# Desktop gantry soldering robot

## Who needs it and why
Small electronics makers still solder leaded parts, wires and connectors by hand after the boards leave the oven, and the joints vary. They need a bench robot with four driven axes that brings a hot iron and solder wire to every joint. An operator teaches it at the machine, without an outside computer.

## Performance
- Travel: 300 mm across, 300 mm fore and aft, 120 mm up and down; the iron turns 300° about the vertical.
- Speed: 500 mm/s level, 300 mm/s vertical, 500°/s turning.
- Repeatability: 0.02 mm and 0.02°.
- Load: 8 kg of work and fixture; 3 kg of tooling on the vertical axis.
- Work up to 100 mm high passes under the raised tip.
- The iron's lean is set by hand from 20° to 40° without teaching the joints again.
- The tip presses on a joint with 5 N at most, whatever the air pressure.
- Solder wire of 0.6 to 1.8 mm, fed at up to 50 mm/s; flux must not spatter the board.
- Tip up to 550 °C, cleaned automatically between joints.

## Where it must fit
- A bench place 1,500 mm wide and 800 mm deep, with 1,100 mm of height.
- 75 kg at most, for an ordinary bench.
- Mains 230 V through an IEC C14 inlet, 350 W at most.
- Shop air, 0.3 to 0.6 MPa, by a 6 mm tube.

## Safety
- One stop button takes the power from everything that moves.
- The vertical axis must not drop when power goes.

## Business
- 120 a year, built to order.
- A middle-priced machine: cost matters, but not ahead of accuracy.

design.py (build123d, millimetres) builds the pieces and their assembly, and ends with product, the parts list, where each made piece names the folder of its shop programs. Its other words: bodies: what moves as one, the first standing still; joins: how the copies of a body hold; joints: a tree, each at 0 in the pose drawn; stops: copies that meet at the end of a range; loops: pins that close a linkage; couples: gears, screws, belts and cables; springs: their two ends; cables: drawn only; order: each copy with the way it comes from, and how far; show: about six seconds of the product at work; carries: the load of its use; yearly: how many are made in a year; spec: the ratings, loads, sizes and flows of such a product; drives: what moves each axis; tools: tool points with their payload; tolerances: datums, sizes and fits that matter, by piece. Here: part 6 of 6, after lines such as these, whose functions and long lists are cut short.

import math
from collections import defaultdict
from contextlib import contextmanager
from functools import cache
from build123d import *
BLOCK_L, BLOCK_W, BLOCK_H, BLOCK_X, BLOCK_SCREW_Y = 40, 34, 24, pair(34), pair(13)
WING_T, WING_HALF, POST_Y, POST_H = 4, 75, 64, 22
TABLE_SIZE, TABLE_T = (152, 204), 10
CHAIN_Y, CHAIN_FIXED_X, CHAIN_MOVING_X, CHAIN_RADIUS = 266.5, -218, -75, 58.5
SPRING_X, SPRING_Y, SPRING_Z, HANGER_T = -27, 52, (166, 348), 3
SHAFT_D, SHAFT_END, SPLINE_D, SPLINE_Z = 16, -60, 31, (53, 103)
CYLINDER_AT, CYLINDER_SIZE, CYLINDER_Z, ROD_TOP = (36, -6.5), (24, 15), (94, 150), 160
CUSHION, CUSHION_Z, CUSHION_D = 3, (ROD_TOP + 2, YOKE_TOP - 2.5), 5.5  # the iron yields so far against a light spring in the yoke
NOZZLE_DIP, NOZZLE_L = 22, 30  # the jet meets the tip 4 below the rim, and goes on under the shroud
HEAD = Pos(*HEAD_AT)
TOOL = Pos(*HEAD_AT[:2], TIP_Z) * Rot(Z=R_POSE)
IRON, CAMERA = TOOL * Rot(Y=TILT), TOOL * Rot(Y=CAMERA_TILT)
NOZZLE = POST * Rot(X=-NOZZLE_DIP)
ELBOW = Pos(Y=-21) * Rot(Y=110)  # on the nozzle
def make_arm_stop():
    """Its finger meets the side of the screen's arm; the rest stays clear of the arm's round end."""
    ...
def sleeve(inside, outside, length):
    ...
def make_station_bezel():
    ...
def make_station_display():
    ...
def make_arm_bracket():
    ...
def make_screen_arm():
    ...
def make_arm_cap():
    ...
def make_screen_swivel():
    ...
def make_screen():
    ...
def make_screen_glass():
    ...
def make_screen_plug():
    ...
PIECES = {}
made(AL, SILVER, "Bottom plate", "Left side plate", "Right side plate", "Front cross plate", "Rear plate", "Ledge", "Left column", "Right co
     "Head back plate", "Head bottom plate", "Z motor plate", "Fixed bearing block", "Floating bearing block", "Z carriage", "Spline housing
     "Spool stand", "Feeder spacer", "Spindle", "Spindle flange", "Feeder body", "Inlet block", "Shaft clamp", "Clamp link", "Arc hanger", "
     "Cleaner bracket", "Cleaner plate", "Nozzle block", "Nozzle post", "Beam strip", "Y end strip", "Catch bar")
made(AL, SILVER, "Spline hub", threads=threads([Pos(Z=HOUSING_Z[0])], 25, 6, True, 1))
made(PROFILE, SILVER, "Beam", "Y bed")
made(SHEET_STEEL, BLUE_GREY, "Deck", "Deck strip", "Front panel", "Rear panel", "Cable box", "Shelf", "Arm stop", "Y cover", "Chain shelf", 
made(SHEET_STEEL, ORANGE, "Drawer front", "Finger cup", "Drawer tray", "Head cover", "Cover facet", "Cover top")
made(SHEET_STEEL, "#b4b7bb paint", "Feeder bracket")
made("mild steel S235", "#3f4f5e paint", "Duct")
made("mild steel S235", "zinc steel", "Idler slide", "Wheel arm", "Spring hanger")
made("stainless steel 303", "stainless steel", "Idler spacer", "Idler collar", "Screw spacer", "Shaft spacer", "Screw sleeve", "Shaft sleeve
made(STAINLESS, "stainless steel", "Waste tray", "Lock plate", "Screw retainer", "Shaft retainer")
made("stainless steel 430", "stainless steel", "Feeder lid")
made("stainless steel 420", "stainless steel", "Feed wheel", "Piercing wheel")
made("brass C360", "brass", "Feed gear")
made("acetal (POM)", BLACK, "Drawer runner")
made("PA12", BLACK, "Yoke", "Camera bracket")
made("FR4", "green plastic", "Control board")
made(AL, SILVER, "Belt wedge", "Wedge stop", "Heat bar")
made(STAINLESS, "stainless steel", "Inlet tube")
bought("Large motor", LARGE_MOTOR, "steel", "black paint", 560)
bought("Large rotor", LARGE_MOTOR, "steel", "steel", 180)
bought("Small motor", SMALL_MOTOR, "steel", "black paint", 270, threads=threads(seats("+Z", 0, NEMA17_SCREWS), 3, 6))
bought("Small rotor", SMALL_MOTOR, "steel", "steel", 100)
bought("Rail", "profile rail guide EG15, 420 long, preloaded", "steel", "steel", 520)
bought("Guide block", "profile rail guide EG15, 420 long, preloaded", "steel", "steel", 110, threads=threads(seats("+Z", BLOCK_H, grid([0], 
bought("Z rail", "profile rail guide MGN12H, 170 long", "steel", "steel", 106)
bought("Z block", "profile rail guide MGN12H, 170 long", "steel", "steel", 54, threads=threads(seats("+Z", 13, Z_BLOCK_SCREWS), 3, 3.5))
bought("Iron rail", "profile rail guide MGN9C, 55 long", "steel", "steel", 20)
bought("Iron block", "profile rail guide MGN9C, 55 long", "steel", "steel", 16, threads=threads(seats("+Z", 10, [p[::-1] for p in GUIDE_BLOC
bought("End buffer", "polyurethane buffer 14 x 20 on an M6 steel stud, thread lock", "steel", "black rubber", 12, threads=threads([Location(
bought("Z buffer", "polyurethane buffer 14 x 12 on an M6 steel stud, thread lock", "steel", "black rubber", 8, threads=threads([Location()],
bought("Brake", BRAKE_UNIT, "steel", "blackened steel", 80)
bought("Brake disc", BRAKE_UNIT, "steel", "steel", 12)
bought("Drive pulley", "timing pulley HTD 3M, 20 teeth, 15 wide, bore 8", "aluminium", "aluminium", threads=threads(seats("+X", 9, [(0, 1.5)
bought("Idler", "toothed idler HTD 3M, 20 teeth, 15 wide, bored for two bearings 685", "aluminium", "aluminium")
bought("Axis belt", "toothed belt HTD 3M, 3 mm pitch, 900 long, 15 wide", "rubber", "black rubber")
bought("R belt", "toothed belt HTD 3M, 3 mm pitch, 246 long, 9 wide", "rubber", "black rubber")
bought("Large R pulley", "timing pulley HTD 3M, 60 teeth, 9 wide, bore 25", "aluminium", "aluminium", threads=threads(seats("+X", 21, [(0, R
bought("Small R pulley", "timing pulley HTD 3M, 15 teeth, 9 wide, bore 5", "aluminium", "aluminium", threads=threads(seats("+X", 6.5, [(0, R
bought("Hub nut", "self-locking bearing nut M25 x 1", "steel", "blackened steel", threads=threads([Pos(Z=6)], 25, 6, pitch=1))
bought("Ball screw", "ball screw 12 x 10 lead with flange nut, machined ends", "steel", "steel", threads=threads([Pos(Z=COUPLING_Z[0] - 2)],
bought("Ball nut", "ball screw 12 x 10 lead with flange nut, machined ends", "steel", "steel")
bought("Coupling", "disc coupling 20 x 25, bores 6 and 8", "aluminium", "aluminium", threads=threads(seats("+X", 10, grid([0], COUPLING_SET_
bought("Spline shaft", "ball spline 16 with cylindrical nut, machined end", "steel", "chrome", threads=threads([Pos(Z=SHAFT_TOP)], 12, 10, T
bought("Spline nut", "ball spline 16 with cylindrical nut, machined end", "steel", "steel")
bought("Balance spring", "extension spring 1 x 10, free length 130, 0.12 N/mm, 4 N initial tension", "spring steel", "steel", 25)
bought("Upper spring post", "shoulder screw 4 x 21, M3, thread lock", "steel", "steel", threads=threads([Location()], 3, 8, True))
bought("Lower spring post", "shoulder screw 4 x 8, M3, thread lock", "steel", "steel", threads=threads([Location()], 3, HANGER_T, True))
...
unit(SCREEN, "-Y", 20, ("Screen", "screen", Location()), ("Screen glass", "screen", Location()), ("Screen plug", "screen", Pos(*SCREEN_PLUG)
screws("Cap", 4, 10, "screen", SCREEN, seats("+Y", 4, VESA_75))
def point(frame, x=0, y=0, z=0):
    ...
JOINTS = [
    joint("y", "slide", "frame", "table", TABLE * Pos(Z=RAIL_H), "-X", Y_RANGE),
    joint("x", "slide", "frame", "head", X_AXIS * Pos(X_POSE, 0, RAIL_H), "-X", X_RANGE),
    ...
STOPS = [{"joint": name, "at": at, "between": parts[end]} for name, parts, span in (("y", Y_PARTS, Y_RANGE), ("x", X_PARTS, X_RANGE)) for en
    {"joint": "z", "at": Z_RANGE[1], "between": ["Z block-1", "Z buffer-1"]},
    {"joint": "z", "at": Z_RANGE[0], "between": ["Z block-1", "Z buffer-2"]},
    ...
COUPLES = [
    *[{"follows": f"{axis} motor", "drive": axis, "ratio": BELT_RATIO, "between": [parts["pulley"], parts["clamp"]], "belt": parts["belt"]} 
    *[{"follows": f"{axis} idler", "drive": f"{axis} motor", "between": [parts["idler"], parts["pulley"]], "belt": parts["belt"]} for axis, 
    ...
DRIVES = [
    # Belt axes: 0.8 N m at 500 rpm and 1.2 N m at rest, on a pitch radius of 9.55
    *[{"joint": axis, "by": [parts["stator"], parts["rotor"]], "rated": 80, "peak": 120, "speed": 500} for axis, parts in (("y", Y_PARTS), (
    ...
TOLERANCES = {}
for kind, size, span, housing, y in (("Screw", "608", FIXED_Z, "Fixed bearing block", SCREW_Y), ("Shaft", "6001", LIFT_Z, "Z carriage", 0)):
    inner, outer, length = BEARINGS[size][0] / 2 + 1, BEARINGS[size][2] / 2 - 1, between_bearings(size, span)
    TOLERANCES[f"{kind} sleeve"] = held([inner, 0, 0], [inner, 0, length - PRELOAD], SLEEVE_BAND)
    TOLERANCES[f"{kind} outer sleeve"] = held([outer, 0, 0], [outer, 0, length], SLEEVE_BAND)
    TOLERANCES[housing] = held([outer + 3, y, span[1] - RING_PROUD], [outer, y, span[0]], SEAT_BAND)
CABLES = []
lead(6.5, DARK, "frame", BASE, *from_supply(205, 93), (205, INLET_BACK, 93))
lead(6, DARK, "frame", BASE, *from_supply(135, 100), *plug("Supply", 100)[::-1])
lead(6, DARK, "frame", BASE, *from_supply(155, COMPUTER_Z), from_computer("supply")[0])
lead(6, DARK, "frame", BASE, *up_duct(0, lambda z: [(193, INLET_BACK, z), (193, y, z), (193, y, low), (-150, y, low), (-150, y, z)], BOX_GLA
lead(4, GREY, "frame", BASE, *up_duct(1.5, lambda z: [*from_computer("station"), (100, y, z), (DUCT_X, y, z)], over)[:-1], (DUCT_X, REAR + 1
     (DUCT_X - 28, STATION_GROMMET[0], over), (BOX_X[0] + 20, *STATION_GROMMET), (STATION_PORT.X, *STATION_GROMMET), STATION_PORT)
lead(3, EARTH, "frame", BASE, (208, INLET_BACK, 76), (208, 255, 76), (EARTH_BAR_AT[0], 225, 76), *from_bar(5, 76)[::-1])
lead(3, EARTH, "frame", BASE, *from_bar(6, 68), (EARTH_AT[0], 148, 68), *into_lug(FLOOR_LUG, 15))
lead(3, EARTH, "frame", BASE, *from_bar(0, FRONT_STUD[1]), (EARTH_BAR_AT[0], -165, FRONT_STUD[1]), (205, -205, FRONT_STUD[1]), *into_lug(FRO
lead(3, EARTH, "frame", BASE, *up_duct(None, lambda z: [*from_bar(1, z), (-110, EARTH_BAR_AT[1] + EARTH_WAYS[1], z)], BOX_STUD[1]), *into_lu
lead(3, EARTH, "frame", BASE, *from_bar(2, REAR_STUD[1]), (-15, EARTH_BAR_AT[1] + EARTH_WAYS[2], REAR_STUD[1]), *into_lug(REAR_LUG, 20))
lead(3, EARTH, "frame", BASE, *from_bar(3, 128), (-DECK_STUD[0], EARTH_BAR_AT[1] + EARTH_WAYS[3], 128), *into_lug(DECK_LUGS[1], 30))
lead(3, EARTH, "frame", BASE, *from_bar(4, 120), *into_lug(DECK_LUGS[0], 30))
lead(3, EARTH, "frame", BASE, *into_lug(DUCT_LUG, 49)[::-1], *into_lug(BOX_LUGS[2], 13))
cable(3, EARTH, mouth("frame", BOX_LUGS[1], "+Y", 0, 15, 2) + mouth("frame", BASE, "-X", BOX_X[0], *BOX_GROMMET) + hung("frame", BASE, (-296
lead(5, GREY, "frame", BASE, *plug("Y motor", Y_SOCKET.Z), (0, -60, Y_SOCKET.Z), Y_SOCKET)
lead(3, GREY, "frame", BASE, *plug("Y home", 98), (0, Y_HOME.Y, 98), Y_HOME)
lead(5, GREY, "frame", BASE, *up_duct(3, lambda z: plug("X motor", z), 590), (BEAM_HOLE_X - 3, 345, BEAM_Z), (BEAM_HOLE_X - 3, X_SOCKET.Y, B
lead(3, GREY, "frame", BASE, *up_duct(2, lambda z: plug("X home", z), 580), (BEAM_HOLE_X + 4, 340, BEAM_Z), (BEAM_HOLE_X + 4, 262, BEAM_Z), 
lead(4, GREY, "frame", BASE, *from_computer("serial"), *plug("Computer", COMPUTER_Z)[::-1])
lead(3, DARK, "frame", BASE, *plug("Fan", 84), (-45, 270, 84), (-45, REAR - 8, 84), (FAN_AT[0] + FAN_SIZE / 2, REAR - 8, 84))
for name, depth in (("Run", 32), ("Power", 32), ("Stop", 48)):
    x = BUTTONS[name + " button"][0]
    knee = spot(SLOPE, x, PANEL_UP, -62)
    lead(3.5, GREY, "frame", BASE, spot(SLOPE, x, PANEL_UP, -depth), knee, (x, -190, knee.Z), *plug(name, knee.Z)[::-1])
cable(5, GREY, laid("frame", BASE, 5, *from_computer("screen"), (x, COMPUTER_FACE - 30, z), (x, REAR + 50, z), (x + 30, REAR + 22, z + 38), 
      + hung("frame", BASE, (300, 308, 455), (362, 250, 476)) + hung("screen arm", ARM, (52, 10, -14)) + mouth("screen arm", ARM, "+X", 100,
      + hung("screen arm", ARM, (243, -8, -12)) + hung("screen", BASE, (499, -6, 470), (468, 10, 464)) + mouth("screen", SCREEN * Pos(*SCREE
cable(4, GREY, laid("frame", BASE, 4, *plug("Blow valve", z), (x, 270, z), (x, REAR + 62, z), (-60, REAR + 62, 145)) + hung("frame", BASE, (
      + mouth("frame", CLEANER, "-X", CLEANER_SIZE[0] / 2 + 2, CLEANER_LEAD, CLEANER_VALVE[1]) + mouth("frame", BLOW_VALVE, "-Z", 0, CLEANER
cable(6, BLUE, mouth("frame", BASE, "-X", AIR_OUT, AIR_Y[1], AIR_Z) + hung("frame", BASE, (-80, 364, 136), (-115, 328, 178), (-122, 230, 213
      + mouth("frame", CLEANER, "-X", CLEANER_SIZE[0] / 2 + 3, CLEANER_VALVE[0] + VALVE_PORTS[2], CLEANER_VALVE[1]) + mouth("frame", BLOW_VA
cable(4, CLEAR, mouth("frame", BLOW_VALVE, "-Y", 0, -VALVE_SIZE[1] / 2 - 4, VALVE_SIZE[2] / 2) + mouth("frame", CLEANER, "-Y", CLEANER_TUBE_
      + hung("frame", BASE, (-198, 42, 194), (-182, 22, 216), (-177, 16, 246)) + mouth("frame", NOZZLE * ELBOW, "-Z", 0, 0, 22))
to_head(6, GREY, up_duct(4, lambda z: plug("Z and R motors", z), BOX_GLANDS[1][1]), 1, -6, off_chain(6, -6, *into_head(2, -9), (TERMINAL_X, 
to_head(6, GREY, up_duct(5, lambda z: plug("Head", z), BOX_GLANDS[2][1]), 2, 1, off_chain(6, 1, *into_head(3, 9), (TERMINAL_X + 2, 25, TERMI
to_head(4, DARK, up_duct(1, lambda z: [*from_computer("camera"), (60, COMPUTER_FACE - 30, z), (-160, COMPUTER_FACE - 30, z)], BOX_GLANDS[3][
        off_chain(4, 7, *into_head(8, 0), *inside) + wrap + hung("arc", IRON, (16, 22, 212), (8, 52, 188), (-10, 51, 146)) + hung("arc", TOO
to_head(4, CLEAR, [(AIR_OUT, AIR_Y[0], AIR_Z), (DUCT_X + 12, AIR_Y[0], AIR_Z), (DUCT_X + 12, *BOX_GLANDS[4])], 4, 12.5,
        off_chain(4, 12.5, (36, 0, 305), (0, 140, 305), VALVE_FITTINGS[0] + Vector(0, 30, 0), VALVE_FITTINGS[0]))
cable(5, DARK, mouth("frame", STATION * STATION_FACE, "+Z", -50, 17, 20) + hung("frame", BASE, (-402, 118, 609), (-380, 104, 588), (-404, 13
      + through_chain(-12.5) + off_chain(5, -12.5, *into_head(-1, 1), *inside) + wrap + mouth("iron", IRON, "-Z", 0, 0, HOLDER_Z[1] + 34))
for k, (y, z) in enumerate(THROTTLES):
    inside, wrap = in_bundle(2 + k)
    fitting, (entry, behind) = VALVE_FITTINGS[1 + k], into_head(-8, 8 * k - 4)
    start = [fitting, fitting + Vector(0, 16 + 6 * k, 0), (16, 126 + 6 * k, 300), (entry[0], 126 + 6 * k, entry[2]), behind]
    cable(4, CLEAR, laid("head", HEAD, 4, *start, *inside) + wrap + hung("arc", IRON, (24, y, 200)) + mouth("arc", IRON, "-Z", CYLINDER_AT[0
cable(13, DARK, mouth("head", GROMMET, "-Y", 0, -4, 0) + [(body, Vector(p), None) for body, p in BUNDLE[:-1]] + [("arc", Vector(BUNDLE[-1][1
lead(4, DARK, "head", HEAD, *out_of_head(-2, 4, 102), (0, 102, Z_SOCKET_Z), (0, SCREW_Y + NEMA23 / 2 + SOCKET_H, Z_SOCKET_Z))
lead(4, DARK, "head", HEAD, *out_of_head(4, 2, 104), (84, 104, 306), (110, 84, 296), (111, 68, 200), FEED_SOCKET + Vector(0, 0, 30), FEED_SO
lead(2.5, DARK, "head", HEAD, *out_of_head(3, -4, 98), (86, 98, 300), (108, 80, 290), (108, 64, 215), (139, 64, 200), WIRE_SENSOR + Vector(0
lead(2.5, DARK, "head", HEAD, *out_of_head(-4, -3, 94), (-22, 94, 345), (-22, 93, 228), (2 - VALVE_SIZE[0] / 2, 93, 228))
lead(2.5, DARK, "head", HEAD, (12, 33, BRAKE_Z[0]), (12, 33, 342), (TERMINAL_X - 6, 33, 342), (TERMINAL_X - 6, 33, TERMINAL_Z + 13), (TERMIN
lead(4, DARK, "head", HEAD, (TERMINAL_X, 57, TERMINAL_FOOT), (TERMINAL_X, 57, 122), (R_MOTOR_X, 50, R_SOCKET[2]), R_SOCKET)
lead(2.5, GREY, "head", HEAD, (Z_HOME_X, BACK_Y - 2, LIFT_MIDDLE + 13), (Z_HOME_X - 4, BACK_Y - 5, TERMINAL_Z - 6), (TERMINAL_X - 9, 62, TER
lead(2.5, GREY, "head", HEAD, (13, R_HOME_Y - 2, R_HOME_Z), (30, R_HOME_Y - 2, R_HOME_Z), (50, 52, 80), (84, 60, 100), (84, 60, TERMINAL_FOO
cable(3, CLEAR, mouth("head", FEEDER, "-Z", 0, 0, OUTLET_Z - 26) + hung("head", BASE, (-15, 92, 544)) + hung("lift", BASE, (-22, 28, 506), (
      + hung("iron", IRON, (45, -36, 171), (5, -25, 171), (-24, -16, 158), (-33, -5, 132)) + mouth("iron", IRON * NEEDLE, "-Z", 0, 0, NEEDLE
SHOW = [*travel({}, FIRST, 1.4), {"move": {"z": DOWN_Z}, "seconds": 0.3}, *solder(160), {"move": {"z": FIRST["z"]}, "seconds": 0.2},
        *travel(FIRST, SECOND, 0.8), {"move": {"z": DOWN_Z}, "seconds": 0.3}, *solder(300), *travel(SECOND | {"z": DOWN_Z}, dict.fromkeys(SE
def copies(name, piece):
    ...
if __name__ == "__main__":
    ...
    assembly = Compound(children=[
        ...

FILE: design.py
        *copies("Station bezel", make_station_bezel()),  # Station bezel
        *copies("Station display", make_station_display()),  # Station display
        *copies("Arm bracket", make_arm_bracket()),  # Arm bracket
        *copies("Arm stop", make_arm_stop()),  # Arm stop
        *copies("Arm washer", sleeve(12.1, 44, 2)),  # Arm washer
        *copies("Screen arm", make_screen_arm()),  # Screen arm
        *copies("Arm cap", make_arm_cap()),  # Arm cap
        *copies("Screen swivel", make_screen_swivel()),  # Screen swivel
        *copies("Screen", make_screen()),  # Screen
        *copies("Screen glass", make_screen_glass()),  # Screen glass
        *copies("Screen plug", make_screen_plug()),  # Screen plug
    ])

product = {
    "name": "Desktop gantry soldering robot",
    "yearly": 120,
    "pieces": PIECES,
    "bodies": dict(BODIES),
    "joins": JOINS,
    "joints": JOINTS,
    "stops": STOPS,
    "loops": [{"between": [LINK_BODIES[-1], "head"], "at": [CHAIN[-1][0], CHAIN_Y, CHAIN[-1][1]], "axis": [0, 1, 0]}],
    "couples": COUPLES,
    "springs": [{"copy": "Balance spring-1", "from": ["lift", point(HEAD, SPRING_X, SPRING_Y, SPRING_Z[0])], "to": ["head", point(HEAD, SPRING_X, SPRING_Y, SPRING_Z[1])]},
                {"copy": "Cushion spring-1", "from": ["iron", point(IRON, *CYLINDER_AT, CUSHION_Z[0])], "to": ["piston", point(IRON, *CYLINDER_AT, CUSHION_Z[1])]}],
    "drives": DRIVES,
    "tools": [{"on": "Soldering iron-1", "at": point(TOOL), "payload_kg": 0.5},
              {"on": "Spline shaft-1", "at": point(HEAD, z=SHAFT_END), "payload_kg": 3},
              {"on": "Fixture plate-1", "at": point(TABLE, z=BLOCK_H + POST_H + TABLE_T), "payload_kg": 8}],
    "carries": [{"on": ["Fixture plate-1"], "newtons": 80}],
    "tolerances": TOLERANCES,
    "cables": CABLES,
    "order": ORDER[0],
    "show": SHOW,
    "spec": {"grams": 60000, "volts": 230, "watts": 350, "hot": {"Soldering iron-1": 550}, "mates": [["Screen swivel-1", "VESA 75"]],
             "flows": [{"of": "air", "bar": 6, "in": point(NOZZLE * ELBOW, z=20), "out": point(NOZZLE, y=NOZZLE_L - 2), "bore": 2}]},
}
